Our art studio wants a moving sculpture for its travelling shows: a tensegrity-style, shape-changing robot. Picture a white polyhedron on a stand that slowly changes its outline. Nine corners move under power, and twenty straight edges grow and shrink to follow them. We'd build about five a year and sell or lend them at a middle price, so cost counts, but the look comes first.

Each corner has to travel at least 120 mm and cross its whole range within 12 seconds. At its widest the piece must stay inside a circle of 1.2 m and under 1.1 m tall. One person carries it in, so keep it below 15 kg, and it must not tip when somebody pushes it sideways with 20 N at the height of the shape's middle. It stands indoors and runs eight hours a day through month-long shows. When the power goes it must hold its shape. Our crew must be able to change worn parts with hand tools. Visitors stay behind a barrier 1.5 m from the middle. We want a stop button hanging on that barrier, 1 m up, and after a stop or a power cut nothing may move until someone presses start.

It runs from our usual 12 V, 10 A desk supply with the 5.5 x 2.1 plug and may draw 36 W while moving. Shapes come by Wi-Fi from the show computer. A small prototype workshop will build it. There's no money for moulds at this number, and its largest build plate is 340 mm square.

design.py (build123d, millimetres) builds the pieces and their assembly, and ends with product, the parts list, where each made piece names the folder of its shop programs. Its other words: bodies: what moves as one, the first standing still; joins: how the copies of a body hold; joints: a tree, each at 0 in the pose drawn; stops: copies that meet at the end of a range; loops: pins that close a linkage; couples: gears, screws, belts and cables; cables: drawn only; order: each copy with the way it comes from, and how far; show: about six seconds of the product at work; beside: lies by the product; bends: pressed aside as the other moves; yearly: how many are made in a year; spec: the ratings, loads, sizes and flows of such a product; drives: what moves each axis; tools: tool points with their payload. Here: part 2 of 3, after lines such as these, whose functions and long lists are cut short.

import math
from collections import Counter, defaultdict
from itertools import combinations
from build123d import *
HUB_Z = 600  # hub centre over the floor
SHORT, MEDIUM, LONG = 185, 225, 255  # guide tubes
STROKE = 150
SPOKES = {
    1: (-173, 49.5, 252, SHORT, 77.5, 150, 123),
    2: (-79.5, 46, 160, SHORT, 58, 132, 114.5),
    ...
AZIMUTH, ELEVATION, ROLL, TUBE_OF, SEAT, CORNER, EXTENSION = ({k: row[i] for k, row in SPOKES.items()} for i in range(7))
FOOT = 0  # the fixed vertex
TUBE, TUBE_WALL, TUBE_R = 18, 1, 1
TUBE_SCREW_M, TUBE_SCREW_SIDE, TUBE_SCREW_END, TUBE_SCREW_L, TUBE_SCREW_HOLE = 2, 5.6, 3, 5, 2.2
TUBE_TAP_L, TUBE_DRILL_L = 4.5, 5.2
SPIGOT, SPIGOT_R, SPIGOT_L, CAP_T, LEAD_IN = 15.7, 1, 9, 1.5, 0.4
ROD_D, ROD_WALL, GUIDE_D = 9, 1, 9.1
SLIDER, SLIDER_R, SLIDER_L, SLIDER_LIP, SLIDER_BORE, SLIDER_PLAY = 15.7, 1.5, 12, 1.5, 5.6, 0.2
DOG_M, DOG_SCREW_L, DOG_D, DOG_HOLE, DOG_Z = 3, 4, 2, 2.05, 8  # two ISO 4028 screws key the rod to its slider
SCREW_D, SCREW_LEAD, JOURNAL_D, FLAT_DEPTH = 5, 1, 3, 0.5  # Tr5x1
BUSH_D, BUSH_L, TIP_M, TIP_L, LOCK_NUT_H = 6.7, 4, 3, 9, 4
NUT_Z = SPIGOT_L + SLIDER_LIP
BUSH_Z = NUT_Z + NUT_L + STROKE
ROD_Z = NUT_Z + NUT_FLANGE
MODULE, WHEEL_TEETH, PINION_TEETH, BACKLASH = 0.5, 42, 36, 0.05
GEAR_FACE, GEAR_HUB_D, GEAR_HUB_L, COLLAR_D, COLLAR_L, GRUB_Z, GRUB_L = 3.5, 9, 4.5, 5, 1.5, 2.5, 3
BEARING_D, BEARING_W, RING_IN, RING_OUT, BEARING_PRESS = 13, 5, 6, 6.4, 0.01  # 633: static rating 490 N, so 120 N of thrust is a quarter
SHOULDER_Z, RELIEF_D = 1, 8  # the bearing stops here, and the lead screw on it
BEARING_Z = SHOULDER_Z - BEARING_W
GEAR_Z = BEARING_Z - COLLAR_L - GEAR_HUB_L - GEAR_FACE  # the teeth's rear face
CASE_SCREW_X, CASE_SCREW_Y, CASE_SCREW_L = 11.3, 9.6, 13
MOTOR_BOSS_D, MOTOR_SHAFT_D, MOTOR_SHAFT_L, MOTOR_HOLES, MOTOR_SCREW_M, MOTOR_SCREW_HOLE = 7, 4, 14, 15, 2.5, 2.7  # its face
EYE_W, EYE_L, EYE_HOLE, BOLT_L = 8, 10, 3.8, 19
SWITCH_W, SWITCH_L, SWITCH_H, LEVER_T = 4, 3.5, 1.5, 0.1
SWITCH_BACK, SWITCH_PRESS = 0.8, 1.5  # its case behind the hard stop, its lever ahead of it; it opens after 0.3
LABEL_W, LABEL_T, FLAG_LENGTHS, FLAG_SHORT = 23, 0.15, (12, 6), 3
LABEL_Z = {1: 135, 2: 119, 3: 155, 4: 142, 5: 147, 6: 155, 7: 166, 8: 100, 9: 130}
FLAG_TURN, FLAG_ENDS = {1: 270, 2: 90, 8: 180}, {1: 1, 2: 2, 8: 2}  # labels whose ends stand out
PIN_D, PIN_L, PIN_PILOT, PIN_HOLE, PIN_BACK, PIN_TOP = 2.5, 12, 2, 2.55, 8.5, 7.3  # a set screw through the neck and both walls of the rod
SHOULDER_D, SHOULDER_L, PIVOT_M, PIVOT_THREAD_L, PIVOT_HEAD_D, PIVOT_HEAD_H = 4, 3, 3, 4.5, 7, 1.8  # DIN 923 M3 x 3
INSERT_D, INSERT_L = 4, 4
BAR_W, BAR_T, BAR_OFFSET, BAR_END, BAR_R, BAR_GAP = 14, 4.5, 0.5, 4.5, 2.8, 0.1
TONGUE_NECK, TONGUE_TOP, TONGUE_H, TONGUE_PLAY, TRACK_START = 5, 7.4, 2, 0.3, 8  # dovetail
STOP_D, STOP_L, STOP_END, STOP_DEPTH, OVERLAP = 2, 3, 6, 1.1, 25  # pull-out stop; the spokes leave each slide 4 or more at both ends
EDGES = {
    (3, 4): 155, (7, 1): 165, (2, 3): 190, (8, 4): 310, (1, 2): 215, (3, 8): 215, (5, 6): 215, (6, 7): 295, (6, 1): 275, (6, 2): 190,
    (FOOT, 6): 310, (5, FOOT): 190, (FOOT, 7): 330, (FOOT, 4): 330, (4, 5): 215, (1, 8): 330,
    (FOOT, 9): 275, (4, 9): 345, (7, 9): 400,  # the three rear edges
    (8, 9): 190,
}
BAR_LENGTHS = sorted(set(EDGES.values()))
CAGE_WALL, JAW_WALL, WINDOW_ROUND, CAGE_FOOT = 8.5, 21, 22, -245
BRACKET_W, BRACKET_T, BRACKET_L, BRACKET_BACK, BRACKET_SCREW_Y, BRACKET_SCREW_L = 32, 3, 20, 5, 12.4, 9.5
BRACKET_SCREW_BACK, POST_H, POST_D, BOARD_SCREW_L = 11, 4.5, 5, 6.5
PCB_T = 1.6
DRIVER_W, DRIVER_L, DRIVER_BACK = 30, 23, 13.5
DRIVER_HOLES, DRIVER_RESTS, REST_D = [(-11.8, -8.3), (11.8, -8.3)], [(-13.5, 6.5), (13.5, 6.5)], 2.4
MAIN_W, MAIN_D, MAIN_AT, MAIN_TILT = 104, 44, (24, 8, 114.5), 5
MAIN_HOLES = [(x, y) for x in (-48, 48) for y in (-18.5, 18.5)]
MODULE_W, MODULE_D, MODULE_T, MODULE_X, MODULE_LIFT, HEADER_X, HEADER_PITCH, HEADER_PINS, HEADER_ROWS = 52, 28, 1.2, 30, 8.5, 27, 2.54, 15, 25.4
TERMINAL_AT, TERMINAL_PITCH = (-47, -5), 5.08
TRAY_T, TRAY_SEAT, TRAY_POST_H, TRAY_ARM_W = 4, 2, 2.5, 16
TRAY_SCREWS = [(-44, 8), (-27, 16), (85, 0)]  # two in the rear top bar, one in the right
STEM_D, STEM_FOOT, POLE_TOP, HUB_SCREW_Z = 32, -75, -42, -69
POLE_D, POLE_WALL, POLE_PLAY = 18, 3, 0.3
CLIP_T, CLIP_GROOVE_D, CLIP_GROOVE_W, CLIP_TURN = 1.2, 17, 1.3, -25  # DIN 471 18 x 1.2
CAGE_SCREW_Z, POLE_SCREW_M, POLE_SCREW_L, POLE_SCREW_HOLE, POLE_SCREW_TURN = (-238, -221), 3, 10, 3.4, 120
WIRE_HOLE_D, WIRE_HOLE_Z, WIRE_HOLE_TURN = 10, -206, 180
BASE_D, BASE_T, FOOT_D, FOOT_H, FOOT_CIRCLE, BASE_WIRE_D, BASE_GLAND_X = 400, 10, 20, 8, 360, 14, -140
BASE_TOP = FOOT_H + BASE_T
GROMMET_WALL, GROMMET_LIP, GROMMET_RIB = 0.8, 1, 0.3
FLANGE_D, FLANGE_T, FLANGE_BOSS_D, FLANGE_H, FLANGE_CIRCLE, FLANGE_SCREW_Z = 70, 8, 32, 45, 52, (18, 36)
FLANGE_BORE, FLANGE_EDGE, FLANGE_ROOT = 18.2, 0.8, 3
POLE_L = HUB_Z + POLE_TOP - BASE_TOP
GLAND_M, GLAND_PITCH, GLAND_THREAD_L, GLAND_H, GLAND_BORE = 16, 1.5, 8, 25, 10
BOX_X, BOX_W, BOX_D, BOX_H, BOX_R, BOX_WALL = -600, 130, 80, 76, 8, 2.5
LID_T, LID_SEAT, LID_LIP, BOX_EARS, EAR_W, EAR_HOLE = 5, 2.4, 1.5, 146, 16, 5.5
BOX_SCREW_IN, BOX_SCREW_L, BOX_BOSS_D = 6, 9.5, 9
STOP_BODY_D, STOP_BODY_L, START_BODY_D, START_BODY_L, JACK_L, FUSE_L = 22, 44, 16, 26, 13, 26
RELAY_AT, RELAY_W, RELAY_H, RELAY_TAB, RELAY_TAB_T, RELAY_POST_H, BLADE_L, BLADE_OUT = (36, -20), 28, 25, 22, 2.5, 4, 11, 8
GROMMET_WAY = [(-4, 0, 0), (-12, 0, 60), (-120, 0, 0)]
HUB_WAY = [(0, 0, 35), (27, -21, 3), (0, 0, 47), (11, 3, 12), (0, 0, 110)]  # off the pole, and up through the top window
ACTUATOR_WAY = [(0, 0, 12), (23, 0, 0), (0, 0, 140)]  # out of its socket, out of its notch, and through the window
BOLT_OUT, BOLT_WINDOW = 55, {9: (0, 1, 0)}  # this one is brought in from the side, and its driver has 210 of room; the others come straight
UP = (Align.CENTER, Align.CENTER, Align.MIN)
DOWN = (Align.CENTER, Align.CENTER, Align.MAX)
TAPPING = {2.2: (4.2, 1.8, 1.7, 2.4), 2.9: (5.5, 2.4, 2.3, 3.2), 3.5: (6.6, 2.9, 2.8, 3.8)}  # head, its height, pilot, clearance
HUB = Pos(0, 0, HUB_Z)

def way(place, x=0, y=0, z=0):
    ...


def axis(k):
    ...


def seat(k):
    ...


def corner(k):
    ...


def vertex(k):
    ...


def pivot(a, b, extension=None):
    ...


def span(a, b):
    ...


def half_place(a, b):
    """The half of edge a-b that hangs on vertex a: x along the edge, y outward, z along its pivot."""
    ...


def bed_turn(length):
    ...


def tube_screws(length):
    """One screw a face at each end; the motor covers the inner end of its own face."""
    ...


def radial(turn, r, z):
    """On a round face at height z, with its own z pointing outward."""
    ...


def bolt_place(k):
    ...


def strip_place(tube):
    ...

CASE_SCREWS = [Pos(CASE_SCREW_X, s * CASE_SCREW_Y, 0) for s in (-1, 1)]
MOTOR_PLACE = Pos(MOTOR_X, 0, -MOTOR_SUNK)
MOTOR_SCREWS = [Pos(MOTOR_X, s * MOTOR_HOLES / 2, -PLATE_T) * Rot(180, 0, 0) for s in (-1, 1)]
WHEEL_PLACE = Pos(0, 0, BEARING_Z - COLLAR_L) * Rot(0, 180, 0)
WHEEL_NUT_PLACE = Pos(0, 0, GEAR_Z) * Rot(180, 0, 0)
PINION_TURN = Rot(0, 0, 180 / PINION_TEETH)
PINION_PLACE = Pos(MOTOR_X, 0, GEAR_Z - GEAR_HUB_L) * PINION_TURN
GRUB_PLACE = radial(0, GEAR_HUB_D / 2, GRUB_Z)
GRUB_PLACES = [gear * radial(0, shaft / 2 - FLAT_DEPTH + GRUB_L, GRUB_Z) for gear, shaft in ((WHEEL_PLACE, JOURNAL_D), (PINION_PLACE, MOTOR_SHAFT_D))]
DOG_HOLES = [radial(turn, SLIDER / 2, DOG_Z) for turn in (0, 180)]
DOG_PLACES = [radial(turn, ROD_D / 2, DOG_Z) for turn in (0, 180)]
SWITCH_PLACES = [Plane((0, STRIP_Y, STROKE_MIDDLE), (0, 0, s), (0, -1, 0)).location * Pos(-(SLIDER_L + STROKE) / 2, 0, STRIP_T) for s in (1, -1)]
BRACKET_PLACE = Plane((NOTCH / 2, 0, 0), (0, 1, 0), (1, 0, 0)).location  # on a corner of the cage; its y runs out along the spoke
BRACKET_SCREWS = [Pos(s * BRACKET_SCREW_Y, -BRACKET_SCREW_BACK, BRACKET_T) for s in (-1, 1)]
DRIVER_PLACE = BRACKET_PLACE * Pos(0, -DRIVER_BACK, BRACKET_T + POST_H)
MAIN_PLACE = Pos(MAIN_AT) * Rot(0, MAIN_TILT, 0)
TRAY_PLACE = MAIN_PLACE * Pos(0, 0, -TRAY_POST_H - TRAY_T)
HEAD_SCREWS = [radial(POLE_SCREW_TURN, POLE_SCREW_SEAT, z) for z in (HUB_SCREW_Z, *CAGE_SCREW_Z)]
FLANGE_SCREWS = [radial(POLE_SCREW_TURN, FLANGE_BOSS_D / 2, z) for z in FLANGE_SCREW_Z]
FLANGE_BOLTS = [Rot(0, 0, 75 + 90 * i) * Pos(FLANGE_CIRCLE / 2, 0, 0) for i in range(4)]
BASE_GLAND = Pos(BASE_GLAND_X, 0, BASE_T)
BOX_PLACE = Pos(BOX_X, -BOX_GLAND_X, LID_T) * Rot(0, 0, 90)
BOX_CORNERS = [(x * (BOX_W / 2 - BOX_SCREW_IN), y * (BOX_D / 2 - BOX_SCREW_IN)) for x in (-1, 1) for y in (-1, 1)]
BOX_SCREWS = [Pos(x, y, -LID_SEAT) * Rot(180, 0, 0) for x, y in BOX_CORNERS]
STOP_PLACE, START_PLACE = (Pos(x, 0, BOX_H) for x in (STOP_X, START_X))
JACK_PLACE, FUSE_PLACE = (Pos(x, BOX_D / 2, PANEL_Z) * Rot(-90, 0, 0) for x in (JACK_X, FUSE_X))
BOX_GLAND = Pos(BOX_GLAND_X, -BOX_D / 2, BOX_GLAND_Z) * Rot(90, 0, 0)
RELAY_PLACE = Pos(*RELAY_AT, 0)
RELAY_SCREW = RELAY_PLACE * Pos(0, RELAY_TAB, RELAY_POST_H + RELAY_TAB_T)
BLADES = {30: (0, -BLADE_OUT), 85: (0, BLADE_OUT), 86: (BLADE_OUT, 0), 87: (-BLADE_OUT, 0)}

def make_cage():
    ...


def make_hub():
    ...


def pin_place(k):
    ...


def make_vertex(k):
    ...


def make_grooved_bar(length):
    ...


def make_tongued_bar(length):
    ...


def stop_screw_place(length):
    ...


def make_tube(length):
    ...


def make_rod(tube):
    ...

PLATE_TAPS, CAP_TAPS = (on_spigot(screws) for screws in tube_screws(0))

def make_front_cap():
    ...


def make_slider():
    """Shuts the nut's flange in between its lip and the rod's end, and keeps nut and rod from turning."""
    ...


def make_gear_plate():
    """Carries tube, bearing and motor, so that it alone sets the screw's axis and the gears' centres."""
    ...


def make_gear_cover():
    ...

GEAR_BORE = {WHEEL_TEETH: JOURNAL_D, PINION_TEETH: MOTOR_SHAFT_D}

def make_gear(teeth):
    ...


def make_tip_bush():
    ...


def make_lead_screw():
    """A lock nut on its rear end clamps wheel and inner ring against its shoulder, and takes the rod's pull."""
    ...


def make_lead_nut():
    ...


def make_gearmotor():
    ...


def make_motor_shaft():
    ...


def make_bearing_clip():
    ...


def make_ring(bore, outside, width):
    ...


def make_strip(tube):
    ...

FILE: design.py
def make_limit_switch():
    with BuildPart() as part:
        with Locations((-SWITCH_BACK, 0, 0)):
            Box(SWITCH_L, SWITCH_W, SWITCH_H, align=(Align.MAX, Align.CENTER, Align.MIN))
    return part.part


def make_switch_lever():
    with BuildPart() as part:
        with BuildSketch(Plane.XY.offset(0.5)):
            line = [(-SWITCH_BACK, -SWITCH_W / 2), (-SWITCH_BACK, 0.5 - SWITCH_W / 2), (SWITCH_PRESS - LEVER_T, SWITCH_W / 2)]
            Polygon(*[(x + LEVER_T, y) for x, y in line], *line[::-1], align=None)
        extrude(amount=SWITCH_H - 0.7)
    return part.part


def make_label(ends):
    with BuildPart() as part:
        with BuildSketch():
            RectangleRounded(TUBE + 2 * LABEL_T, TUBE + 2 * LABEL_T, TUBE_R + LABEL_T)
            RectangleRounded(TUBE, TUBE, TUBE_R, mode=Mode.SUBTRACT)
        extrude(amount=LABEL_W / 2, both=True)
        for turn, length in zip((0, 180), FLAG_LENGTHS[:ends]):
            with BuildSketch(Plane.XZ.offset(-TUBE / 2)):
                with PolarLocations(TUBE / 2 - TUBE_R, 1, turn):
                    Polygon((0, -LABEL_W / 2), (FLAG_SHORT, -LABEL_W / 2), (length, 0), (length, LABEL_W / 2), (0, LABEL_W / 2), align=None)
            extrude(amount=-LABEL_T)
    return part.part


# ================================================================ Boards and what carries them
def make_bracket():
    """Shuts the notch over the tube, and carries that spoke's driver."""
    with BuildPart() as part:
        with BuildSketch():
            with Locations((0, -BRACKET_BACK)):
                RectangleRounded(BRACKET_W, BRACKET_L, 2, align=(Align.CENTER, Align.MAX))
        extrude(amount=BRACKET_T)
        with Locations(*[(x, y - DRIVER_BACK, 0) for x, y in DRIVER_HOLES]):
            Cylinder(POST_D / 2, BRACKET_T + POST_H, align=UP)
            Cylinder(TAPPING[2.2][2] / 2, BRACKET_T + POST_H, align=UP, mode=Mode.SUBTRACT)
        with Locations(*[(x, y - DRIVER_BACK, 0) for x, y in DRIVER_RESTS]):
            Cylinder(REST_D / 2, BRACKET_T + POST_H, align=UP)
        with Locations(*BRACKET_SCREWS):
            Hole(TAPPING[2.2][3] / 2, BRACKET_T)
    return part.part


def make_board(width, depth, holes):
    with BuildPart() as part:
        with BuildSketch():
            Rectangle(width, depth)
            with Locations(*holes):
                Circle(TAPPING[2.2][3] / 2, mode=Mode.SUBTRACT)
        extrude(amount=PCB_T)
    return part.part


def make_driver_board():
    return make_board(DRIVER_W, DRIVER_L, DRIVER_HOLES)


def make_main_board():
    return make_board(MAIN_W, MAIN_D, MAIN_HOLES)


def make_board_tray():
    with BuildPart() as part:
        with BuildSketch():
            RectangleRounded(MAIN_W - 2, MAIN_D - 1, 3)
            arm_start, arm_end = MAIN_W / 2 - TRAY_ARM_W, TRAY_SCREWS[-1][0] - 3
            with Locations(((arm_start + arm_end) / 2, 0)):
                SlotCenterToCenter(arm_end - arm_start, TRAY_ARM_W)
            with Locations((-4, 0), (24, 0)):
                RectangleRounded(22, MAIN_D - 26, 4, mode=Mode.SUBTRACT)
        extrude(amount=TRAY_T)
        with Locations(*[(x, y, TRAY_T) for x, y in TRAY_SCREWS]):
            CounterBoreHole(TAPPING[2.9][3] / 2, TAPPING[2.9][0] / 2 + 0.3, TRAY_T - TRAY_SEAT, TRAY_T)
        with Locations(*MAIN_HOLES):
            Cylinder(POST_D / 2, TRAY_T + TRAY_POST_H, align=UP)
            Cylinder(TAPPING[2.2][2] / 2, TRAY_T + TRAY_POST_H, align=UP, mode=Mode.SUBTRACT)
    return part.part


def make_controller():
    """ESP32 DevKit, 30 pins, its parts upward and its aerial toward -x; z = 0 is the carrier's top."""
    with BuildPart() as part:
        with Locations((MODULE_X, 0, MODULE_LIFT)):
            Box(MODULE_W, MODULE_D, MODULE_T, align=UP)
        with Locations((MODULE_X, 0, MODULE_LIFT + MODULE_T)):
            with Locations((-MODULE_W / 2 + 15, 0, 0)):
                Box(17, 16, 3, align=UP)  # radio can
            with Locations((MODULE_W / 2 - 2.5, 0, 0)):
                Box(5.5, 7.5, 2.6, align=UP)  # USB socket
            with Locations(*[(MODULE_W / 2 - 4, s * 7.5, 0) for s in (-1, 1)]):
                Box(4, 3, 1.8, align=UP)  # reset and boot buttons
        with Locations((HEADER_X, 0, MODULE_LIFT + MODULE_T)):
            with GridLocations(HEADER_PITCH, HEADER_ROWS, HEADER_PINS, 2):
                Box(1, 1, 1.2, align=UP)  # the headers' soldered ends
    return part.part


def make_header():
    with BuildPart() as part:
        with Locations((0, 0, MODULE_LIFT)):
            Box(HEADER_PINS * HEADER_PITCH, 2.5, 1.5, align=DOWN)
        with GridLocations(HEADER_PITCH, 1, HEADER_PINS, 1):
            Box(0.9, 0.9, MODULE_LIFT - 1, align=UP)
    return part.part


def make_terminal():
    with BuildPart() as part:
        with BuildSketch(Plane.XZ):
            Polygon((-5, 0), (4.6, 0), (4.6, 7), (2.6, 13.5), (-2.6, 13.5), (-5, 9), align=None)
        extrude(amount=TERMINAL_PITCH, both=True)
        with GridLocations(1, TERMINAL_PITCH, 1, 2):
            with Locations((0, 0, 13.5)):
                Hole(1.8, 3)
            with Locations((-5, 0, 4.5)):
                Box(10, 3.6, 4, mode=Mode.SUBTRACT)
    return part.part


# ================================================================ Stand
def on_pole(z):
    return HUB_Z + z - BASE_TOP


WIRE_HOLE = radial(WIRE_HOLE_TURN, POLE_D / 2, on_pole(WIRE_HOLE_Z))
POLE_SCREW_Z = (*FLANGE_SCREW_Z, *map(on_pole, CAGE_SCREW_Z), on_pole(HUB_SCREW_Z))


def make_pole():
    with BuildPart() as part:
        Cylinder(POLE_D / 2, POLE_L, align=UP)
        Cylinder(POLE_D / 2 - POLE_WALL, POLE_L, align=UP, mode=Mode.SUBTRACT)
        add(make_ring(CLIP_GROOVE_D, POLE_D + 2, CLIP_GROOVE_W).moved(Pos(0, 0, on_pole(CAGE_FOOT) - CLIP_T)), mode=Mode.SUBTRACT)
        with Locations(*[radial(POLE_SCREW_TURN, POLE_D / 2, z) for z in POLE_SCREW_Z]):
            Hole(POLE_SCREW_M / 2, POLE_D / 2)
        with Locations(WIRE_HOLE):
            Hole(WIRE_HOLE_D / 2, POLE_D / 2)
    return part.part


def make_circlip():
    with BuildPart() as part:
        with BuildSketch():
            with Locations((-0.5, 0)):
                Circle(CLIP_GROOVE_D / 2 + 1.9)
            with Locations((CLIP_GROOVE_D / 2 + 1.7, 0)):
                RectangleRounded(4.6, 10, 1.8)
            Circle(CLIP_GROOVE_D / 2, mode=Mode.SUBTRACT)
            Rectangle(POLE_D, 1.6, align=(Align.MIN, Align.CENTER), mode=Mode.SUBTRACT)
            with Locations(*[(CLIP_GROOVE_D / 2 + 1.8, s * 2.9) for s in (-1, 1)]):
                Circle(1, mode=Mode.SUBTRACT)
        extrude(amount=-CLIP_T)
    return part.part


BASE_TAPS = [p.position for p in FLANGE_BOLTS]


def make_base_plate():
    with BuildPart() as part:
        with BuildSketch():
            Circle(BASE_D / 2)
            Circle(BASE_WIRE_D / 2, mode=Mode.SUBTRACT)
            with Locations(*BASE_TAPS):
                Circle(2.5, mode=Mode.SUBTRACT)  # M5
            with Locations((BASE_GLAND_X, 0)):
                Circle(GLAND_M / 2, mode=Mode.SUBTRACT)  # M16 x 1.5
        extrude(amount=BASE_T)
    return part.part


def make_flange():
    with BuildPart() as part:
        Cylinder(FLANGE_D / 2, FLANGE_T, align=UP)
        Cylinder(FLANGE_BOSS_D / 2, FLANGE_H, align=UP)
        fillet(part.edges().filter_by(GeomType.CIRCLE).group_by(Axis.Z)[1].sort_by(SortBy.RADIUS)[0], FLANGE_ROOT)
        Cylinder(FLANGE_BORE / 2, FLANGE_H, align=UP, mode=Mode.SUBTRACT)
        rims = part.edges().filter_by(GeomType.CIRCLE)
        chamfer(rims.group_by(Axis.Z)[-1] + [rims.group_by(Axis.Z)[1].sort_by(SortBy.RADIUS)[-1]], FLANGE_EDGE)
        with Locations(*[p * Pos(0, 0, FLANGE_T) for p in FLANGE_BOLTS]):
            Hole(2.75, FLANGE_T)
        with Locations(*FLANGE_SCREWS):
            Hole(POLE_SCREW_HOLE / 2, FLANGE_BOSS_D / 2)
    return part.part


def make_switch_box():
    with BuildPart() as part:
        with BuildSketch():
            RectangleRounded(BOX_W, BOX_D, BOX_R)
        extrude(amount=BOX_H)
        fillet(part.edges().group_by(Axis.Z)[-1], 4)
        with BuildSketch():
            RectangleRounded(BOX_W - 2 * BOX_WALL, BOX_D - 2 * BOX_WALL, BOX_R - BOX_WALL)
        extrude(amount=BOX_H - BOX_WALL, mode=Mode.SUBTRACT)
        with Locations(*BOX_CORNERS):
            Cylinder(BOX_BOSS_D / 2, BOX_SCREW_L + 2, align=UP)
            Cylinder(TAPPING[2.9][2] / 2, BOX_SCREW_L, align=UP, mode=Mode.SUBTRACT)
        for place, d in ((STOP_PLACE, STOP_BODY_D), (START_PLACE, START_BODY_D), (JACK_PLACE, 8), (FUSE_PLACE, 12), (BOX_GLAND, GLAND_M)):
            with Locations(place):
                Hole(d / 2 + 0.15, BOX_WALL)
    return part.part


def make_box_lid():
    """The box's back: it carries the relay, and has the ears that the box hangs by."""
    with BuildPart() as part:
        with BuildSketch():
            RectangleRounded(BOX_W, BOX_D, BOX_R)
            SlotCenterToCenter(BOX_EARS, EAR_W)
            with GridLocations(BOX_EARS, 1, 2, 1):
                Circle(EAR_HOLE / 2, mode=Mode.SUBTRACT)
        extrude(amount=-LID_T)
        with GridLocations(BOX_W - 3 * BOX_WALL - 0.6, 1, 2, 1):  # lips that find the box's walls
            Box(BOX_WALL, BOX_D / 2, LID_LIP, align=UP)
        with GridLocations(1, BOX_D - 3 * BOX_WALL - 0.6, 1, 2):
            Box(BOX_W / 2, BOX_WALL, LID_LIP, align=UP)
        with Locations(*[(x, y, -LID_T) for x, y in BOX_CORNERS]):
            Cylinder(TAPPING[2.9][3] / 2, LID_T, align=UP, mode=Mode.SUBTRACT)
            Cylinder(TAPPING[2.9][0] / 2 + 0.3, LID_T - LID_SEAT, align=UP, mode=Mode.SUBTRACT)
        with Locations(RELAY_SCREW * Pos(0, 0, -RELAY_TAB_T)):
            Cylinder(BOX_BOSS_D / 2, RELAY_POST_H, align=DOWN)
            Cylinder(TAPPING[2.9][2] / 2, BOX_SCREW_L - RELAY_TAB_T + 0.8, align=DOWN, mode=Mode.SUBTRACT)
    return part.part


def make_relay():
    with BuildPart() as part:
        Box(RELAY_W, RELAY_W, RELAY_H, align=UP)
        with BuildSketch(Plane.XY.offset(RELAY_POST_H)):
            with Locations((0, RELAY_TAB / 2)):
                SlotCenterToCenter(RELAY_TAB, 12, rotation=90)
            with Locations((0, RELAY_TAB)):
                Circle(TAPPING[2.9][3] / 2 + 0.15, mode=Mode.SUBTRACT)
        extrude(amount=RELAY_TAB_T)
        for x, y in BLADES.values():
            with Locations((x, y, RELAY_H)):
                Box(6.3, 0.8, BLADE_L, rotation=(0, 0, 90 * bool(x)), align=UP)
    return part.part


def make_gland():
    with BuildPart() as part:
        with BuildSketch():
            RegularPolygon(9.5, 6, major_radius=False)
        extrude(amount=3.5)
        Cylinder(GLAND_M / 2, GLAND_THREAD_L, align=DOWN)
        Cylinder(7.6, GLAND_H, align=UP)
        with Locations((0, 0, 5.5)):
            Cylinder(10.6, GLAND_H - 5.5, align=UP)
        chamfer(part.edges().group_by(Axis.Z)[-1], 3)
        Cylinder(GLAND_BORE / 2, 2 * GLAND_H, mode=Mode.SUBTRACT)
    return part.part


def make_panel_part(bezel_d, bezel_h, body_d, body_l):
    """A round part that goes through the box's wall from outside, and takes a nut."""
    with BuildPart() as part:
        Cylinder(bezel_d / 2, bezel_h, align=UP)
        chamfer(part.edges().group_by(Axis.Z)[-1], 0.5)
        Cylinder(body_d / 2, body_l, align=DOWN)
    return part.part


def make_jack():
    with BuildPart() as part:
        add(make_panel_part(10, 2, 8, JACK_L))
        with Locations((0, 0, 2)):
            Hole(2.85, 10)
        Cylinder(1, 9, align=DOWN)
    return part.part


def make_stop_knob():
    with BuildPart() as part:
        Cylinder(9, 8, align=UP)
        with Locations((0, 0, 8)):
            Cylinder(20, 12, align=UP)
        fillet(part.edges().group_by(Axis.Z)[-1], 6)
    return part.part


def make_panel_nut(d):
    with BuildPart() as part:
        with BuildSketch():
            RegularPolygon((d + 3) / 2, 6, major_radius=False)
            Circle(d / 2, mode=Mode.SUBTRACT)
        extrude(amount=-2.5)
    return part.part


def make_grommet(hole, length):
    with BuildPart() as part:
        Cylinder(hole / 2 + GROMMET_LIP, GROMMET_LIP, align=UP)
        Cylinder(hole / 2, length, align=DOWN)
        with Locations((0, 0, -0.2 * length)):  # barb
            Cone(hole / 2, hole / 2 + GROMMET_RIB, 0.7 * length, align=DOWN)
        Cylinder(hole / 2 - GROMMET_WALL, 2 * length + 2, mode=Mode.SUBTRACT)
        fillet(part.edges().group_by(Axis.Z)[-1], 0.6)
    return part.part


def make_foot():
    with BuildPart() as part:
        Cone(FOOT_D * 0.42, FOOT_D / 2, FOOT_H, align=DOWN)
    return part.part


# ================================================================ Fasteners
def make_pan_screw(d, length, head_d, head_h, point=0.0):
    with BuildPart() as part:
        Cylinder(head_d / 2, head_h, align=UP)
        chamfer(part.edges().group_by(Axis.Z)[-1], head_h * 0.4)
        Cylinder(d / 2, length - point, align=DOWN)
        if point:
            with Locations((0, 0, point - length)):
                Cone(d / 10, d / 2, point, align=DOWN)
        with Locations((0, 0, head_h)):
            for turn in (0, 90):
                Box(head_d / 2, d / 4, head_h, rotation=(0, 0, turn), mode=Mode.SUBTRACT)
    return part.part


def make_tapping_screw(d, length):
    return make_pan_screw(d, length, *TAPPING[d][:2], point=0.8 * d)


def make_socket_screw(d, length, head_d, head_h, key):
    with BuildPart() as part:
        Cylinder(d / 2, length, align=DOWN)
        chamfer(part.edges().group_by(Axis.Z)[0], d * 0.12)
        if head_h:
            Cylinder(head_d / 2, head_h, align=UP)
            chamfer(part.edges().group_by(Axis.Z)[-1], d / 10)
        with BuildSketch(Plane.XY.offset(head_h)):
            RegularPolygon(key / 2, 6, major_radius=False)
        extrude(amount=-d * 0.55, mode=Mode.SUBTRACT)
    return part.part


def make_pivot_screw():
    """z = 0 is the shoulder's end, which bears on the bar."""
    with BuildPart() as part:
        with Locations((0, 0, SHOULDER_L)):
            Cylinder(PIVOT_HEAD_D / 2, PIVOT_HEAD_H, align=UP)
        chamfer(part.edges().group_by(Axis.Z)[-1], 0.3)
        Cylinder(SHOULDER_D / 2, SHOULDER_L, align=UP)
        Cylinder(PIVOT_M / 2, PIVOT_THREAD_L, align=DOWN)
        with Locations((0, 0, SHOULDER_L + PIVOT_HEAD_H)):
            Box(PIVOT_HEAD_D + 1, 0.8, PIVOT_HEAD_H, rotation=(0, 0, 50), mode=Mode.SUBTRACT)
    return part.part


def make_lock_nut():
    """ISO 10511 M3."""
    with BuildPart() as part:
        with BuildSketch():
            RegularPolygon(2.75, 6, major_radius=False)
        extrude(amount=2.4)
        Cylinder(2.6, LOCK_NUT_H, align=UP)
        chamfer(part.edges().group_by(Axis.Z)[-1], 0.4)
        Cylinder(TIP_M / 2, LOCK_NUT_H, align=UP, mode=Mode.SUBTRACT)
    return part.part


def make_insert():
    with BuildPart() as part:
        Cylinder(INSERT_D / 2, INSERT_L, align=DOWN)
        Cylinder(PIVOT_M / 2, INSERT_L, align=DOWN, mode=Mode.SUBTRACT)
    return part.part


def make_dog_screw():
    """ISO 4028; z = 0 is the thread's end, which bears on the rod."""
    with BuildPart() as part:
        Cylinder(DOG_M / 2, DOG_SCREW_L - ROD_WALL, align=UP)
        Cylinder(DOG_D / 2, ROD_WALL, align=DOWN)
        with BuildSketch(Plane.XY.offset(DOG_SCREW_L - ROD_WALL)):
            RegularPolygon(0.75, 6, major_radius=False)
        extrude(amount=-1.2, mode=Mode.SUBTRACT)
    return part.part


# ================================================================ Assembly
ENDS = [end for a, b in EDGES for end in ((a, b), (b, a))]


def with_tube(length):
    return [k for k in SPOKES if TUBE_OF[k] == length]


def with_flags(ends):
    return [k for k in SPOKES if FLAG_ENDS.get(k, 0) == ends]


def with_bars(length):
    return [edge for edge in EDGES if EDGES[edge] == length]


def fixed(*places, spokes=SPOKES):
    """These places on each actuator's fixed part."""
    return [HUB * seat(k) * p for k in spokes for p in places or [Pos()]]


def sliding(z, *places):
    return [HUB * seat(k) * Pos(0, 0, z + EXTENSION[k]) * p for k in SPOKES for p in places or [Pos()]]


def rods(tube):
    return [HUB * seat(k) * Pos(0, 0, ROD_Z + EXTENSION[k]) for k in with_tube(tube)]


def labels(ends):
    return [HUB * seat(k) * Pos(0, 0, LABEL_Z[k]) * Rot(0, 0, FLAG_TURN.get(k, 0)) for k in with_flags(ends)]


def at_corners(*places):
    return [HUB * corner(k) * p for k in SPOKES for p in places]


def grooved(length):
    return [HUB * half_place(a, b) * Rot(0, 0, -bed_turn(length)) for a, b in with_bars(length)]


def tongued(length):
    return [HUB * half_place(b, a) * Rot(0, 0, -bed_turn(length)) for a, b in with_bars(length)]


def copies(piece, places):
    return [place * piece for place in places]


if __name__ == "__main__":
    assembly = Compound(children=[
        Pos(0, 0, FOOT_H) * make_base_plate(),  # Base plate-1
        *copies(make_foot(), [Rot(0, 0, 45 + 90 * i) * Pos(FOOT_CIRCLE / 2, 0, FOOT_H) for i in range(4)]),  # Rubber foot
        Pos(0, 0, FOOT_H) * Rot(180, 0, 0) * make_grommet(BASE_WIRE_D, BASE_T - 0.5),  # Base grommet-1
        *copies(make_gland(), [Pos(0, 0, FOOT_H) * BASE_GLAND, BOX_PLACE * BOX_GLAND]),  # Cable gland
        Pos(0, 0, BASE_TOP) * make_flange(),  # Flange-1
        *copies(make_socket_screw(5, 16, 8.5, 5, 4), [p * Pos(0, 0, BASE_TOP + FLANGE_T) for p in FLANGE_BOLTS]),  # Flange bolt
        Pos(0, 0, BASE_TOP) * make_pole(),  # Pole-1
        Pos(0, 0, BASE_TOP) * WIRE_HOLE * make_grommet(WIRE_HOLE_D, POLE_WALL + 1),  # Pole grommet-1
        *copies(make_socket_screw(POLE_SCREW_M, POLE_SCREW_L, 5.5, 3, 2.5), [Pos(0, 0, BASE_TOP) * p for p in FLANGE_SCREWS] + [HUB * p for p in HEAD_SCREWS]),  # Pole screw
        HUB * Pos(0, 0, CAGE_FOOT) * Rot(0, 0, CLIP_TURN) * make_circlip(),  # Circlip-1
        BOX_PLACE * make_switch_box(),  # Switch box-1
        BOX_PLACE * make_box_lid(),  # Box lid-1
        *copies(make_tapping_screw(2.9, BOX_SCREW_L), [BOX_PLACE * p for p in (*BOX_SCREWS, RELAY_SCREW)]),  # Box screw
        BOX_PLACE * RELAY_PLACE * make_relay(),  # Relay-1
        BOX_PLACE * BOX_GLAND * Pos(0, 0, -BOX_WALL) * make_panel_nut(GLAND_M),  # Gland nut-1
        BOX_PLACE * START_PLACE * make_panel_part(18, 3, START_BODY_D, START_BODY_L),  # Start switch-1
        BOX_PLACE * START_PLACE * Pos(0, 0, -BOX_WALL) * make_panel_nut(START_BODY_D),  # Start nut-1
        BOX_PLACE * STOP_PLACE * make_panel_part(29, 6, STOP_BODY_D, STOP_BODY_L),  # Stop switch-1
        BOX_PLACE * STOP_PLACE * Pos(0, 0, 6) * make_stop_knob(),  # Stop knob-1
        BOX_PLACE * STOP_PLACE * Pos(0, 0, -BOX_WALL) * make_panel_nut(STOP_BODY_D),  # Stop nut-1
        BOX_PLACE * JACK_PLACE * make_jack(),  # Supply jack-1
        BOX_PLACE * JACK_PLACE * Pos(0, 0, -BOX_WALL) * make_panel_nut(8),  # Jack nut-1
        BOX_PLACE * FUSE_PLACE * make_panel_part(15, 9, 12, FUSE_L),  # Fuse holder-1
        BOX_PLACE * FUSE_PLACE * Pos(0, 0, -BOX_WALL) * make_panel_nut(12),  # Fuse nut-1
        HUB * make_cage(),  # Cage-1
        HUB * make_hub(),  # Hub-1
        *copies(make_tapping_screw(3.5, BOLT_L), [HUB * bolt_place(k) for k in SPOKES]),  # Eye bolt
        *copies(make_gear_plate(), fixed()),  # Gear plate
        *copies(make_gear_cover(), fixed()),  # Gear cover
        *copies(make_tapping_screw(2.2, CASE_SCREW_L), fixed(*CASE_SCREWS)),  # Case screw
        *copies(make_gearmotor(), fixed(MOTOR_PLACE)),  # Gearmotor
        *copies(make_motor_shaft(), fixed(MOTOR_PLACE * PINION_TURN)),  # Motor shaft
        *copies(make_socket_screw(MOTOR_SCREW_M, 6, 4.5, 2.5, 2), fixed(*MOTOR_SCREWS)),  # Motor screw
        *copies(make_gear(PINION_TEETH), fixed(PINION_PLACE)),  # Pinion
        *copies(make_gear(WHEEL_TEETH), fixed(WHEEL_PLACE)),  # Wheel
        *copies(make_socket_screw(2, GRUB_L, 0, 0, 0.9), fixed(*GRUB_PLACES)),  # Set screw
        *copies(make_lock_nut(), fixed(WHEEL_NUT_PLACE)),  # Wheel nut
        *copies(make_ring(JOURNAL_D, RING_IN, BEARING_W), fixed(Pos(0, 0, BEARING_Z))),  # Inner ring
        *copies(make_ring(RING_OUT, BEARING_D, BEARING_W), fixed(Pos(0, 0, BEARING_Z))),  # Outer ring
        *copies(make_bearing_clip(), fixed(Pos(0, 0, BEARING_Z))),  # Bearing clip
        *copies(make_lead_screw(), fixed()),  # Lead screw
        *copies(make_tip_bush(), fixed(Pos(0, 0, BUSH_Z))),  # Tip bush
        *copies(make_lock_nut(), fixed(Pos(0, 0, BUSH_Z + BUSH_L))),  # Tip nut
        *copies(make_lead_nut(), sliding(NUT_Z)),  # Lead nut
        *copies(make_slider(), sliding(SPIGOT_L)),  # Slider
        *copies(make_dog_screw(), sliding(SPIGOT_L, *DOG_PLACES)),  # Dog screw
        *copies(make_rod(SHORT), rods(SHORT)),  # Short rod
        *copies(make_rod(MEDIUM), rods(MEDIUM)),  # Medium rod
        *copies(make_rod(LONG), rods(LONG)),  # Long rod
        *copies(make_tube(SHORT), fixed(spokes=with_tube(SHORT))),  # Short tube
        *copies(make_tube(MEDIUM), fixed(spokes=with_tube(MEDIUM))),  # Medium tube
        *copies(make_tube(LONG), fixed(spokes=with_tube(LONG))),  # Long tube
        *copies(make_front_cap(), [HUB * seat(k) * Pos(0, 0, TUBE_OF[k]) for k in SPOKES]),  # Front cap
        *copies(make_pan_screw(TUBE_SCREW_M, TUBE_SCREW_L, 4, 1.6), [HUB * seat(k) * p for k in SPOKES for end in tube_screws(TUBE_OF[k]) for p in end]),  # Tube screw
        *copies(make_strip(SHORT), fixed(strip_place(SHORT), spokes=with_tube(SHORT))),  # Short strip
        *copies(make_strip(MEDIUM), fixed(strip_place(MEDIUM), spokes=with_tube(MEDIUM))),  # Medium strip

        *copies(make_strip(LONG), fixed(strip_place(LONG), spokes=with_tube(LONG))),  # Long strip
        *copies(make_limit_switch(), fixed(*SWITCH_PLACES)),  # Limit switch
        *copies(make_switch_lever(), fixed(*SWITCH_PLACES)),  # Switch lever
        *copies(make_label(0), labels(0)),  # Label
        *copies(make_label(1), labels(1)),  # Flag label
        *copies(make_label(2), labels(2)),  # Twin flag label
        *copies(make_bracket(), at_corners(BRACKET_PLACE)),  # Bracket
        *copies(make_tapping_screw(2.2, BRACKET_SCREW_L), at_corners(*[BRACKET_PLACE * p for p in BRACKET_SCREWS])),  # Bracket screw
        *copies(make_driver_board(), at_corners(DRIVER_PLACE)),  # Driver board
        *copies(make_tapping_screw(2.2, BOARD_SCREW_L), at_corners(*[DRIVER_PLACE * Pos(x, y, PCB_T) for x, y in DRIVER_HOLES]) + [HUB * MAIN_PLACE * Pos(x, y, PCB_T) for x, y in MAIN_HOLES]),  # Board screw
        HUB * TRAY_PLACE * make_board_tray(),  # Board tray-1
        *copies(make_tapping_screw(2.9, 9.5), [HUB * TRAY_PLACE * Pos(x, y, TRAY_SEAT) for x, y in TRAY_SCREWS]),  # Tray screw
        HUB * MAIN_PLACE * make_main_board(),  # Main board-1
        HUB * MAIN_PLACE * Pos(0, 0, PCB_T) * make_controller(),  # Controller-1
        *copies(make_header(), [HUB * MAIN_PLACE * Pos(HEADER_X, s * HEADER_ROWS / 2, PCB_T) for s in (-1, 1)]),  # Header
        HUB * MAIN_PLACE * Pos(*TERMINAL_AT, PCB_T) * make_terminal(),  # Terminal-1
        HUB * vertex(1) * make_vertex(1),  # Vertex 1-1
        HUB * vertex(2) * make_vertex(2),  # Vertex 2-1
        HUB * vertex(3) * make_vertex(3),  # Vertex 3-1
        HUB * vertex(4) * make_vertex(4),  # Vertex 4-1
        HUB * vertex(5) * make_vertex(5),  # Vertex 5-1
        HUB * vertex(6) * make_vertex(6),  # Vertex 6-1
        HUB * vertex(7) * make_vertex(7),  # Vertex 7-1
        HUB * vertex(8) * make_vertex(8),  # Vertex 8-1
        HUB * vertex(9) * make_vertex(9),  # Vertex 9-1
        *copies(make_socket_screw(PIN_D, PIN_L, 0, 0, 1.3), [HUB * vertex(k) * pin_place(k) for k in SPOKES]),  # Cross pin
        *copies(make_grooved_bar(155), grooved(155)),  # Grooved bar 155
        *copies(make_tongued_bar(155), tongued(155)),  # Tongued bar 155
        *copies(make_grooved_bar(165), grooved(165)),  # Grooved bar 165
        *copies(make_tongued_bar(165), tongued(165)),  # Tongued bar 165
        *copies(make_grooved_bar(190), grooved(190)),  # Grooved bar 190
        *copies(make_tongued_bar(190), tongued(190)),  # Tongued bar 190
        *copies(make_grooved_bar(215), grooved(215)),  # Grooved bar 215
        *copies(make_tongued_bar(215), tongued(215)),  # Tongued bar 215
        *copies(make_grooved_bar(275), grooved(275)),  # Grooved bar 275
        *copies(make_tongued_bar(275), tongued(275)),  # Tongued bar 275
        *copies(make_grooved_bar(295), grooved(295)),  # Grooved bar 295
        *copies(make_tongued_bar(295), tongued(295)),  # Tongued bar 295
        *copies(make_grooved_bar(310), grooved(310)),  # Grooved bar 310
        *copies(make_tongued_bar(310), tongued(310)),  # Tongued bar 310
        *copies(make_grooved_bar(330), grooved(330)),  # Grooved bar 330
        *copies(make_tongued_bar(330), tongued(330)),  # Tongued bar 330
        *copies(make_grooved_bar(345), grooved(345)),  # Grooved bar 345
        *copies(make_tongued_bar(345), tongued(345)),  # Tongued bar 345
        *copies(make_grooved_bar(400), grooved(400)),  # Grooved bar 400
        *copies(make_tongued_bar(400), tongued(400)),  # Tongued bar 400
        *copies(make_insert(), [HUB * half_place(a, b) * Pos(0, 0, -BAR_GAP) for a, b in ENDS]),  # Pivot insert
        *copies(make_pivot_screw(), [HUB * half_place(a, b) * Pos(0, 0, -BAR_GAP) for a, b in ENDS]),  # Pivot screw
        *copies(make_socket_screw(STOP_D, STOP_L, 0, 0, 0.9), [HUB * half_place(a, b) * stop_screw_place(length) for (a, b), length in EDGES.items()]),  # Stop screw
    ])

# ================================================================ Product
def xyz(v, digits=3):
    return [round(c, digits) + 0.0 for c in v]


def point(place, x=0, y=0, z=0):
    return xyz((HUB * place * Pos(x, y, z)).position)


def several(name, k, count):
    """The copies that belong to spoke k."""
    return [f"{name}-{(k - 1) * count + i + 1}" for i in range(count)]


def every(name, count):
    return [f"{name}-{i + 1}" for i in range(count)]


SIZE_NAME = {SHORT: "Short", MEDIUM: "Medium", LONG: "Long"}


def sized(kind, k):
    return f"{SIZE_NAME[TUBE_OF[k]]} {kind}-{with_tube(TUBE_OF[k]).index(k) + 1}"


def label(k):
    ends = FLAG_ENDS.get(k, 0)
    return f"{('Label', 'Flag label', 'Twin flag label')[ends]}-{with_flags(ends).index(k) + 1}"


def half(kind, edge):
    return f"{kind} bar {EDGES[edge]}-{with_bars(EDGES[edge]).index(edge) + 1}"


def edge_name(edge):
    return "edge " + "-".join("foot" if k == FOOT else str(k) for k in edge)


def carrier(k):
    return "frame" if k == FOOT else f"rod {k}"


def made(name, material, finish, **more):
    return {name: {"folder": name.lower().replace(" ", "_"), "material": material, "finish": finish, **more}}


def bought(name, what, finish=None, material=None, grams=None, **more):
    return {name: {key: value for key, value in {"bought": what, "finish": finish, "material": material, "grams": grams, **more}.items() if value}}


def thread(male, d, pitch, start, end, x=0, y=0):
    return {"male": male, "d": d, "pitch": pitch, "from": [x, y, start], "to": [x, y, end]}


def side_thread(d, pitch, place, depth):
    return {"male": False, "d": d, "pitch": pitch, "from": xyz(place.position), "to": xyz((place * Pos(0, 0, -depth)).position)}


WHITE, CREAM, BLACK, STEEL = "#f2f3f1 plastic", "#e6e1d2 plastic", "black plastic", "stainless steel"  # cream and black nylon is sintered white, then dyed
BRIGHT = "#9a958c polished aluminium"
GEARMOTOR = "DC gear motor 20 x 41 mm, 12 V 0.3 A, 10:1, 1050 rpm, 16 mN m, with Hall encoder"
SCREW_SET = "stock lead screw Tr5x1 and its nut, ends and flange machined to order"
BEARING = "ball bearing 633 ZZ, 3 x 13 x 5"
SWITCH = "limit switch, detector type with side lever, 4 x 3.5 x 1.5, normally closed, 5 V 1 mA"
CONTROLLER = "ESP32 DevKit module with its two 15-pin headers, 3.3 V 0.25 A"
STOP = "emergency stop button 22 mm, latching, normally closed, 24 V 10 A"
START, RELAY = "start push button 16 mm, momentary, normally open, 24 V 10 A", "relay, coil 12 V 0.15 A with diode, contact 20 A normally open, with tab and 6.3 mm blades"
JACK, FUSE = "high-current panel jack 5.5 x 2.1, 12 V 10 A", "panel fuse holder 5 x 20 with slow 4 A fuse"

# Set screws, dog screws, motor screws, pole screws and pivot screws go in with a drop of thread locker, which no join names
pieces = (
    made("Base plate", "mild steel S235", "black paint", threads=[thread(False, 5, 0.8, BASE_T, 0, *xyz(p)[:2]) for p in BASE_TAPS] + [thread(False, GLAND_M, GLAND_PITCH, BASE_T, 0, BASE_GLAND_X)])
    | made("Flange", "aluminium 6061-T6", "aluminium")
    | made("Pole", "stainless steel 304", "polished stainless steel", threads=[side_thread(POLE_SCREW_M, 0.5, radial(POLE_SCREW_TURN, POLE_D / 2, z), POLE_WALL) for z in POLE_SCREW_Z])
    | made("Cage", "PA12", CREAM) | made("Hub", "PA12", WHITE) | made("Bracket", "PA12", WHITE)
    | made("Gear plate", "aluminium 6061-T6", "black anodised aluminium", threads=[side_thread(TUBE_SCREW_M, 0.4, p, TUBE_TAP_L) for p in PLATE_TAPS])
    | made("Front cap", "acetal (POM)", BLACK, threads=[side_thread(TUBE_SCREW_M, 0.4, p, TUBE_TAP_L) for p in CAP_TAPS])
    | made("Slider", "acetal (POM)", BLACK, threads=[side_thread(DOG_M, 0.5, p, (SLIDER - GUIDE_D) / 2) for p in DOG_HOLES])
    | made("Tip bush", "acetal (POM)", WHITE)
    | made("Main board", "FR4", "green plastic") | made("Driver board", "FR4", BLACK)
    | bought("Rubber foot", f"FOOT {FOOT_D}x{FOOT_H}") | bought("Flange bolt", "ISO4762 M5x16") | bought("Box screw", f"TAPPING 2.9x{BOX_SCREW_L}")
    | bought("Base grommet", f"push-in grommet {BASE_WIRE_D}", "black rubber", "rubber") | bought("Pole grommet", f"push-in grommet {WIRE_HOLE_D}", "black rubber", "rubber")
    | bought("Cable gland", f"GLAND M{GLAND_M}") | bought("Gland nut", "panel nut M16x1.5", BLACK, "PA6", 0.5, threads=[thread(False, GLAND_M, GLAND_PITCH, 0, -2.5)])
    | bought("Pole screw", f"ISO4762 M{POLE_SCREW_M}x{POLE_SCREW_L}")
    | bought("Circlip", "circlip DIN 471 18 x 1.2", "blackened steel", "spring steel", 1.1, flexible=True)
    | bought("Stop switch", STOP, "yellow plastic", "PA6", 35, threads=[thread(True, STOP_BODY_D, 1, 0, -10)]) | bought("Stop knob", STOP, "red plastic", "PA6", 10)
    | bought("Stop nut", "panel nut M22x1", BLACK, "PA6", 0.5, threads=[thread(False, STOP_BODY_D, 1, 0, -2.5)])
    | bought("Start switch", START, "green plastic", "PA6", 12, threads=[thread(True, START_BODY_D, 1, 0, -10)]) | bought("Relay", RELAY, BLACK, "PA6", 30)
    | bought("Start nut", "panel nut M16x1", BLACK, "PA6", 0.5, threads=[thread(False, START_BODY_D, 1, 0, -2.5)])
    | bought("Supply jack", JACK, STEEL, "brass", 5, threads=[thread(True, 8, 1, 0, -8)])
    | bought("Jack nut", "panel nut M8x1", STEEL, "brass", 1, threads=[thread(False, 8, 1, 0, -2.5)])
    | bought("Fuse holder", FUSE, BLACK, "bakelite", 8, threads=[thread(True, 12, 1, 0, -10)])
    | bought("Fuse nut", "panel nut M12x1", BLACK, "PA6", 1, threads=[thread(False, 12, 1, 0, -2.5)])
    | bought("Eye bolt", f"TAPPING 3.5x{BOLT_L}") | bought("Case screw", f"TAPPING 2.2x{CASE_SCREW_L}") | bought("Tube screw", f"ISO7045 M{TUBE_SCREW_M}x{TUBE_SCREW_L}")
    | bought("Bracket screw", f"TAPPING 2.2x{BRACKET_SCREW_L}") | bought("Board screw", f"TAPPING 2.2x{BOARD_SCREW_L}") | bought("Tray screw", "TAPPING 2.9x9.5")
    | bought("Motor screw", f"ISO4762 M{MOTOR_SCREW_M}x6") | bought("Set screw", f"ISO4026 M2x{GRUB_L}")
    | bought("Cross pin", f"socket set screw M{PIN_D} x {PIN_L}, forming its own thread in nylon", "blackened steel", "steel", 0.4, threads=[thread(True, PIN_D, -0.45, 0, -PIN_L)])
    | bought("Dog screw", f"dog-point set screw ISO 4028, M{DOG_M} x {DOG_SCREW_L}", "blackened steel", "steel", 0.15, threads=[thread(True, DOG_M, 0.5, DOG_SCREW_L - ROD_WALL, 0)])
    | bought("Inner ring", BEARING, STEEL, "bearing steel 100Cr6", 0.7) | bought("Outer ring", BEARING, STEEL, "bearing steel 100Cr6", 2.6)
    | bought("Bearing clip", "circlip DIN 472 13 x 1", "blackened steel", "spring steel", 0.4, flexible=True)
    | bought("Tip nut", f"ISO10511 M{TIP_M}") | bought("Wheel nut", f"ISO10511 M{JOURNAL_D}")
    | bought("Gearmotor", GEARMOTOR, "zinc steel", "steel", 45, threads=[thread(False, MOTOR_SCREW_M, 0.45, 0, 4, y=s * MOTOR_HOLES / 2) for s in (-1, 1)])
    | bought("Motor shaft", GEARMOTOR, STEEL, "steel", 2)
    | bought("Lead screw", SCREW_SET, STEEL, "stainless steel 304", 24, threads=[
        thread(True, TIP_M, 0.5, BUSH_Z + BUSH_L - 1.5, BUSH_Z + TIP_L), thread(True, JOURNAL_D, 0.5, GEAR_Z + 1.5, GEAR_Z - LOCK_NUT_H - 0.3)])
    | bought("Lead nut", SCREW_SET, BLACK, "acetal (POM)", 0.4)
    | bought("Limit switch", SWITCH, BLACK, "PA6", 0.05) | bought("Switch lever", SWITCH, STEEL, "stainless spring steel 301", flexible=True)
    | bought("Label", "paper tape 24 mm", "#d5d1cf paper", "paper", 0.2, flexible=True) | bought("Flag label", "paper tape 24 mm, long piece", "#d5d1cf paper", "paper", 0.3, flexible=True)
    | bought("Twin flag label", "paper tape 24 mm, longest piece", "#d5d1cf paper", "paper", 0.3, flexible=True)
    | bought("Controller", CONTROLLER, "#1c1e20 plastic", "FR4", 7)
    | bought("Header", CONTROLLER, "#b8babc plastic", "PA6", 0.4)
    | bought("Terminal", "screw terminal 2 x 5.08 mm, 15 A", "#3f8a55 plastic", "PA6", 3)
    | bought("Pivot screw", "slotted shoulder screw DIN 923, M3 x 3", STEEL, "stainless steel 304", 1, threads=[thread(True, PIVOT_M, 0.5, 0, -PIVOT_THREAD_L)])
    | bought("Pivot insert", f"INSERT M{PIVOT_M}x{INSERT_L}")
    | bought("Stop screw", f"socket set screw M{STOP_D} x {STOP_L}, forming its own thread in nylon", STEEL, "stainless steel 304", 0.06, threads=[thread(True, STOP_D, -0.4, 0, -STOP_L)])
)
for name in ("Gear cover", "Board tray", "Switch box", "Box lid"):
    pieces |= made(name, "PA12", BLACK)
for name, teeth in (("Pinion", PINION_TEETH), ("Wheel", WHEEL_TEETH)):
    pieces |= made(name, "brass C360", "brass", threads=[side_thread(2, 0.4, GRUB_PLACE, (GEAR_HUB_D - GEAR_BORE[teeth]) / 2)])
for size in SIZE_NAME.values():
    pieces |= made(f"{size} tube", "aluminium 6063-T6", BRIGHT) | made(f"{size} rod", "aluminium 6063-T6", BRIGHT) | made(f"{size} strip", "FR4", "green plastic")
for name in [f"Vertex {k}" for k in SPOKES] + [f"{kind} bar {length}" for length in BAR_LENGTHS for kind in ("Grooved", "Tongued")]:
    pieces |= made(name, "PA12", WHITE)


def put(names, toward, travel):
    return {"put": names if isinstance(names, list) else [names], "from": xyz(toward, 5), "travel": travel}


def put_by(names, moves):
    return {"put": names, "path": [xyz(move) for move in moves]}


def screw_in(names, places, travel):
    return [put(name, way(place, z=1), travel) for name, place in zip(names, places)]


bodies, joints, loops, couples, drives, stops, bends = {"frame": []}, [], [], [], [], [], []
joins = [[foot, "Base plate-1", "glue"] for foot in every("Rubber foot", 4)] + [["Circlip-1", "Pole-1", "snap"], ["Terminal-1", "Main board-1", "solder"]]
joins += [["Base grommet-1", "Base plate-1", "press"], ["Pole grommet-1", "Pole-1", "press"]]
joins += [[header, "Main board-1", "solder"] for header in every("Header", 2)]
UPWARD, BOX_REAR = Vector(0, 0, 1), way(BOX_PLACE, y=1)
order = [
    {"put": every("Rubber foot", 4)}, {"group": "base", "steps": [{"put": ["Base plate-1"]}, put("Base grommet-1", -UPWARD, 15)]},
    put("@base", UPWARD, 20), put("Cable gland-1", UPWARD, 20), put("Flange-1", UPWARD, 20), put(every("Flange bolt", 4), UPWARD, 50),
    put("Pole-1", UPWARD, FLANGE_H + 5), *screw_in(every("Pole screw", 2), FLANGE_SCREWS, 20),
    {"group": "switch box", "steps": [
        {"put": ["Switch box-1"]}, put(["Stop switch-1", "Stop knob-1"], UPWARD, STOP_BODY_L + 5), put("Start switch-1", UPWARD, START_BODY_L + 5),
        put(["Stop nut-1", "Start nut-1"], -UPWARD, BOX_H + 5),
        put(["Supply jack-1", "Fuse holder-1"], BOX_REAR, 30), put_by(["Jack nut-1", "Fuse nut-1"], [-BOX_REAR * 28, -UPWARD * 50]),
        put("Cable gland-2", -BOX_REAR, 20), put_by(["Gland nut-1"], [BOX_REAR * 10, -UPWARD * 30]),
        {"group": "lid", "steps": [{"put": ["Box lid-1"]}, put("Relay-1", UPWARD, 10), put("Box screw-5", UPWARD, 45)]},
        put("@lid", -UPWARD, 45), put(every("Box screw", 4), -UPWARD, 15)]},
    put("@switch box", UPWARD, 30),
    put("Circlip-1", UPWARD, POLE_TOP - CAGE_FOOT + 10), put("Cage-1", UPWARD, POLE_TOP - CAGE_FOOT + 10),
    put_by(["Pole grommet-1"], GROMMET_WAY), put_by(["Hub-1"], HUB_WAY), *screw_in(["Pole screw-3"], HEAD_SCREWS, 20),
]

for k in SPOKES:
    out, at, bolt_axis = axis(k), seat(k), way(bolt_place(k), z=1)
    tube, rod, strip = (sized(kind, k) for kind in ("tube", "rod", "strip"))
    plate, cover, motor, shaft, pinion, wheel, wheel_nut, inner, outer, clip, screw, nut, bush, tip_nut, slider, cap = (f"{name}-{k}" for name in (
        "Gear plate", "Gear cover", "Gearmotor", "Motor shaft", "Pinion", "Wheel", "Wheel nut", "Inner ring", "Outer ring", "Bearing clip",
        "Lead screw", "Lead nut", "Tip bush", "Tip nut", "Slider", "Front cap"))
    grubs, dogs, switches, levers = (several(name, k, 2) for name in ("Set screw", "Dog screw", "Limit switch", "Switch lever"))
    bodies[f"rod {k}"] = [rod, nut, slider, *dogs, f"Vertex {k}-1", f"Cross pin-{k}"]
    bodies[f"screw {k}"] = [screw, wheel, wheel_nut, bush, tip_nut, grubs[0], inner]
    bodies[f"rotor {k}"] = [shaft, pinion, grubs[1]]
    joints += [
        {"name": f"spoke {k}", "type": "slide", "on": "frame", "moves": f"rod {k}", "at": point(at, z=TUBE_OF[k]), "axis": xyz(out, 6), "range": [-EXTENSION[k], STROKE - EXTENSION[k]]},
        {"name": f"screw {k}", "type": "hinge", "on": "frame", "moves": f"screw {k}", "at": point(at, z=SHOULDER_Z - BEARING_W / 2), "axis": xyz(out, 6)},
        {"name": f"rotor {k}", "type": "hinge", "on": "frame", "moves": f"rotor {k}", "at": point(at * MOTOR_PLACE), "axis": xyz(out, 6)},
    ]
    couples += [
        {"follows": f"screw {k}", "drive": f"spoke {k}", "ratio": -360 / SCREW_LEAD, "between": [screw, nut], "unit": True},
        {"follows": f"rotor {k}", "drive": f"screw {k}", "ratio": -WHEEL_TEETH / PINION_TEETH, "between": [pinion, wheel]},
    ]
    # 16 mN m (55 at the driver's 1 A limit) x 42/36 x 0.92 on a lead of 1 mm at 33%; the screw locks itself
    drives.append({"joint": f"spoke {k}", "by": [motor, shaft], "rated": 35, "peak": 120, "speed": 15})
    # These are the hard stops; a limit switch opens 1.2 before each and shorts the motor, which halts within 0.2
    stops += [{"joint": f"spoke {k}", "at": -EXTENSION[k], "between": [slider, plate]}, {"joint": f"spoke {k}", "at": STROKE - EXTENSION[k], "between": [nut, bush]}]
    bends += [[lever, slider] for lever in levers]
    joins += [[outer, plate, "press"], [clip, plate, "snap"], *[[switch, strip, "solder"] for switch in switches], [label(k), tube, "glue"]]
    order += [
        {"group": f"actuator {k}", "steps": [
            {"put": [plate]}, put([inner, outer], -out, 12), put(clip, -out, 8), put([motor, shaft], out, 20), put(several("Motor screw", k, 2), -out, 15),
            {"group": f"spindle {k}", "steps": [
                {"put": [screw, nut]}, put(slider, -out, EXTENSION[k] + 45), put(bush, out, 12), put(tip_nut, out, 10), put(rod, out, STROKE + 25),
                *screw_in(dogs, [at * p for p in DOG_PLACES], 8)]},
            put(f"@spindle {k}", out, 35), put(wheel, -out, 20), put(wheel_nut, -out, 10), put(pinion, -out, 15), *screw_in(grubs, [at * p for p in GRUB_PLACES], 12),
            put(cover, -out, 20), put(several("Case screw", k, 2), out, 55),
            {"group": f"strip {k}", "steps": [{"put": [strip]}, put(switches + levers, way(at, y=-1), 8)]}, put(f"@strip {k}", way(at, y=1), 12),
            put(tube, out, TUBE_OF[k] + EXTENSION[k] + 30), put(cap, out, EXTENSION[k] + 40),
            *screw_in(several("Tube screw", k, 7), [at * p for end in tube_screws(TUBE_OF[k]) for p in end], 12),
            {"put": [label(k)], "in_place": "wound"}]},
        put_by([f"@actuator {k}"], [way(at, *move) for move in ACTUATOR_WAY]),
        put_by([f"Eye bolt-{k}"], [bolt_axis * BOLT_OUT, Vector(BOLT_WINDOW.get(k, bolt_axis)).normalized() * 180]),
    ]

for k in SPOKES:
    face = way(corner(k), x=1)
    order += [put(f"Bracket-{k}", face, 12), put(several("Bracket screw", k, 2), face, 12), put(f"Driver board-{k}", face, 8),
              put_by(several("Board screw", k, 2), [face * 25, axis(k) * 250])]
board_up = way(MAIN_PLACE, z=1)
order += [  # the cage is screwed fast only now that the nine tubes have turned it into line
    *screw_in(["Pole screw-4", "Pole screw-5"], HEAD_SCREWS[1:], 30),
    put("Board tray-1", board_up, 25), put(every("Tray screw", len(TRAY_SCREWS)), board_up, 15),
    {"group": "main board", "steps": [{"put": ["Main board-1"]}, put("Terminal-1", board_up, 15), put(["Controller-1", *every("Header", 2)], board_up, 15)]},
    put("@main board", board_up, 25), put(every("Board screw", 2 * len(SPOKES) + 4)[-4:], board_up, 20),
]
for k in SPOKES:
    order += [put(f"Vertex {k}-1", axis(k), 15), put(f"Cross pin-{k}", way(vertex(k) * pin_place(k), z=1), 20)]

for i, (edge, length) in enumerate(EDGES.items()):
    (a, b), name = edge, edge_name(edge)
    here, there = half_place(a, b), half_place(b, a)
    groove, tongue, screws, stop = half("Grooved", edge), half("Tongued", edge), several("Pivot screw", i + 1, 2), f"Stop screw-{i + 1}"
    inserts = several("Pivot insert", i + 1, 2)
    bodies[f"{name} groove"], bodies[f"{name} tongue"] = [groove, inserts[0], screws[0], stop], [tongue, inserts[1], screws[1]]
    joins += [[inserts[0], groove, "press"], [inserts[1], tongue, "press"]]  # knurled and melted in with a hot tip
    shortest, longest = length + TRACK_START - span(a, b), 2 * length - OVERLAP - span(a, b)
    # A pivot has no stop of its own: its range is the swing that the two spokes give it
    swings = [way(here, x=1).get_signed_angle(pivot(b, a, far) - pivot(a, b, near), way(here, z=1)) for near in (0, STROKE) for far in (0, STROKE)]
    joints += [
        {"name": f"{name} pivot", "type": "hinge", "on": carrier(a), "moves": f"{name} groove", "at": point(here), "axis": xyz(way(here, z=1), 6), "range": [math.floor(min(swings)) - 1, math.ceil(max(swings)) + 1]},
        {"name": f"{name} slide", "type": "slide", "on": f"{name} groove", "moves": f"{name} tongue", "at": point(here, span(a, b) / 2, BAR_OFFSET), "axis": xyz(way(here, x=1), 6), "range": xyz((shortest, longest))},
    ]
    loops.append({"between": [f"{name} tongue", carrier(b)], "at": point(there), "axis": xyz(way(there, z=1), 6)})
    stops += [{"joint": f"{name} slide", "at": round(shortest, 3), "between": [tongue, groove]}, {"joint": f"{name} slide", "at": round(longest, 3), "between": [stop, tongue]}]
    order += [
        {"group": name, "steps": [{"put": [groove]}, put(tongue, way(here, x=1), length), put(stop, way(here, z=-1), 12), *screw_in(inserts, (here, there), 8)]},
        put(f"@{name}", way(here, y=1), 30), *screw_in(screws, (here, there), 8),
    ]


# Electrics
def mark(place, at, heading):
    """A point of a wire, and the way that it runs there."""
    return (place * Pos(at)).position, way(place, *heading).normalized()


def loose_run(start, between, end):
    """The marks of a wire that hangs between two ends."""
    points = [start[0], *map(Vector, between), end[0]]
    return [start, *[(b, ((b - a).normalized() + (c - b).normalized()).normalized()) for a, b, c in zip(points, points[1:], points[2:])], end]


def lead(d, colours, marks, across=Vector()):
    """Wires side by side along the marks."""
    wires = [{"d": d, "finish": f"{colour} plastic", "through": []} for colour in colours]
    for at, heading in marks:
        if len(wires) > 1:
            across = (across - heading * across.dot(heading)).normalized()
        for i, wire in enumerate(wires):
            wire["through"].append(["frame", point(Pos(at + across * d * (i - (len(wires) - 1) / 2))), xyz(heading)])
    return wires


FLOOR, BOX = HUB.inverse(), HUB.inverse() * BOX_PLACE
JACK_END, FUSE_END, STOP_FOOT, START_FOOT = BOX_D / 2 - JACK_L, BOX_D / 2 - FUSE_L, BOX_H - STOP_BODY_L, BOX_H - START_BODY_L
DOWNWARD = (0, 0, -1)


def box_wire(d, colour, *marks):
    return lead(d, [colour], [mark(BOX, at, heading) for at, heading in marks])


def blade(number, aside=0):
    """The plug on one of the relay's blades."""
    x, y = BLADES[number]
    return RELAY_AT[0] + x + aside * (not x), RELAY_AT[1] + y + aside * bool(x), RELAY_H + BLADE_L
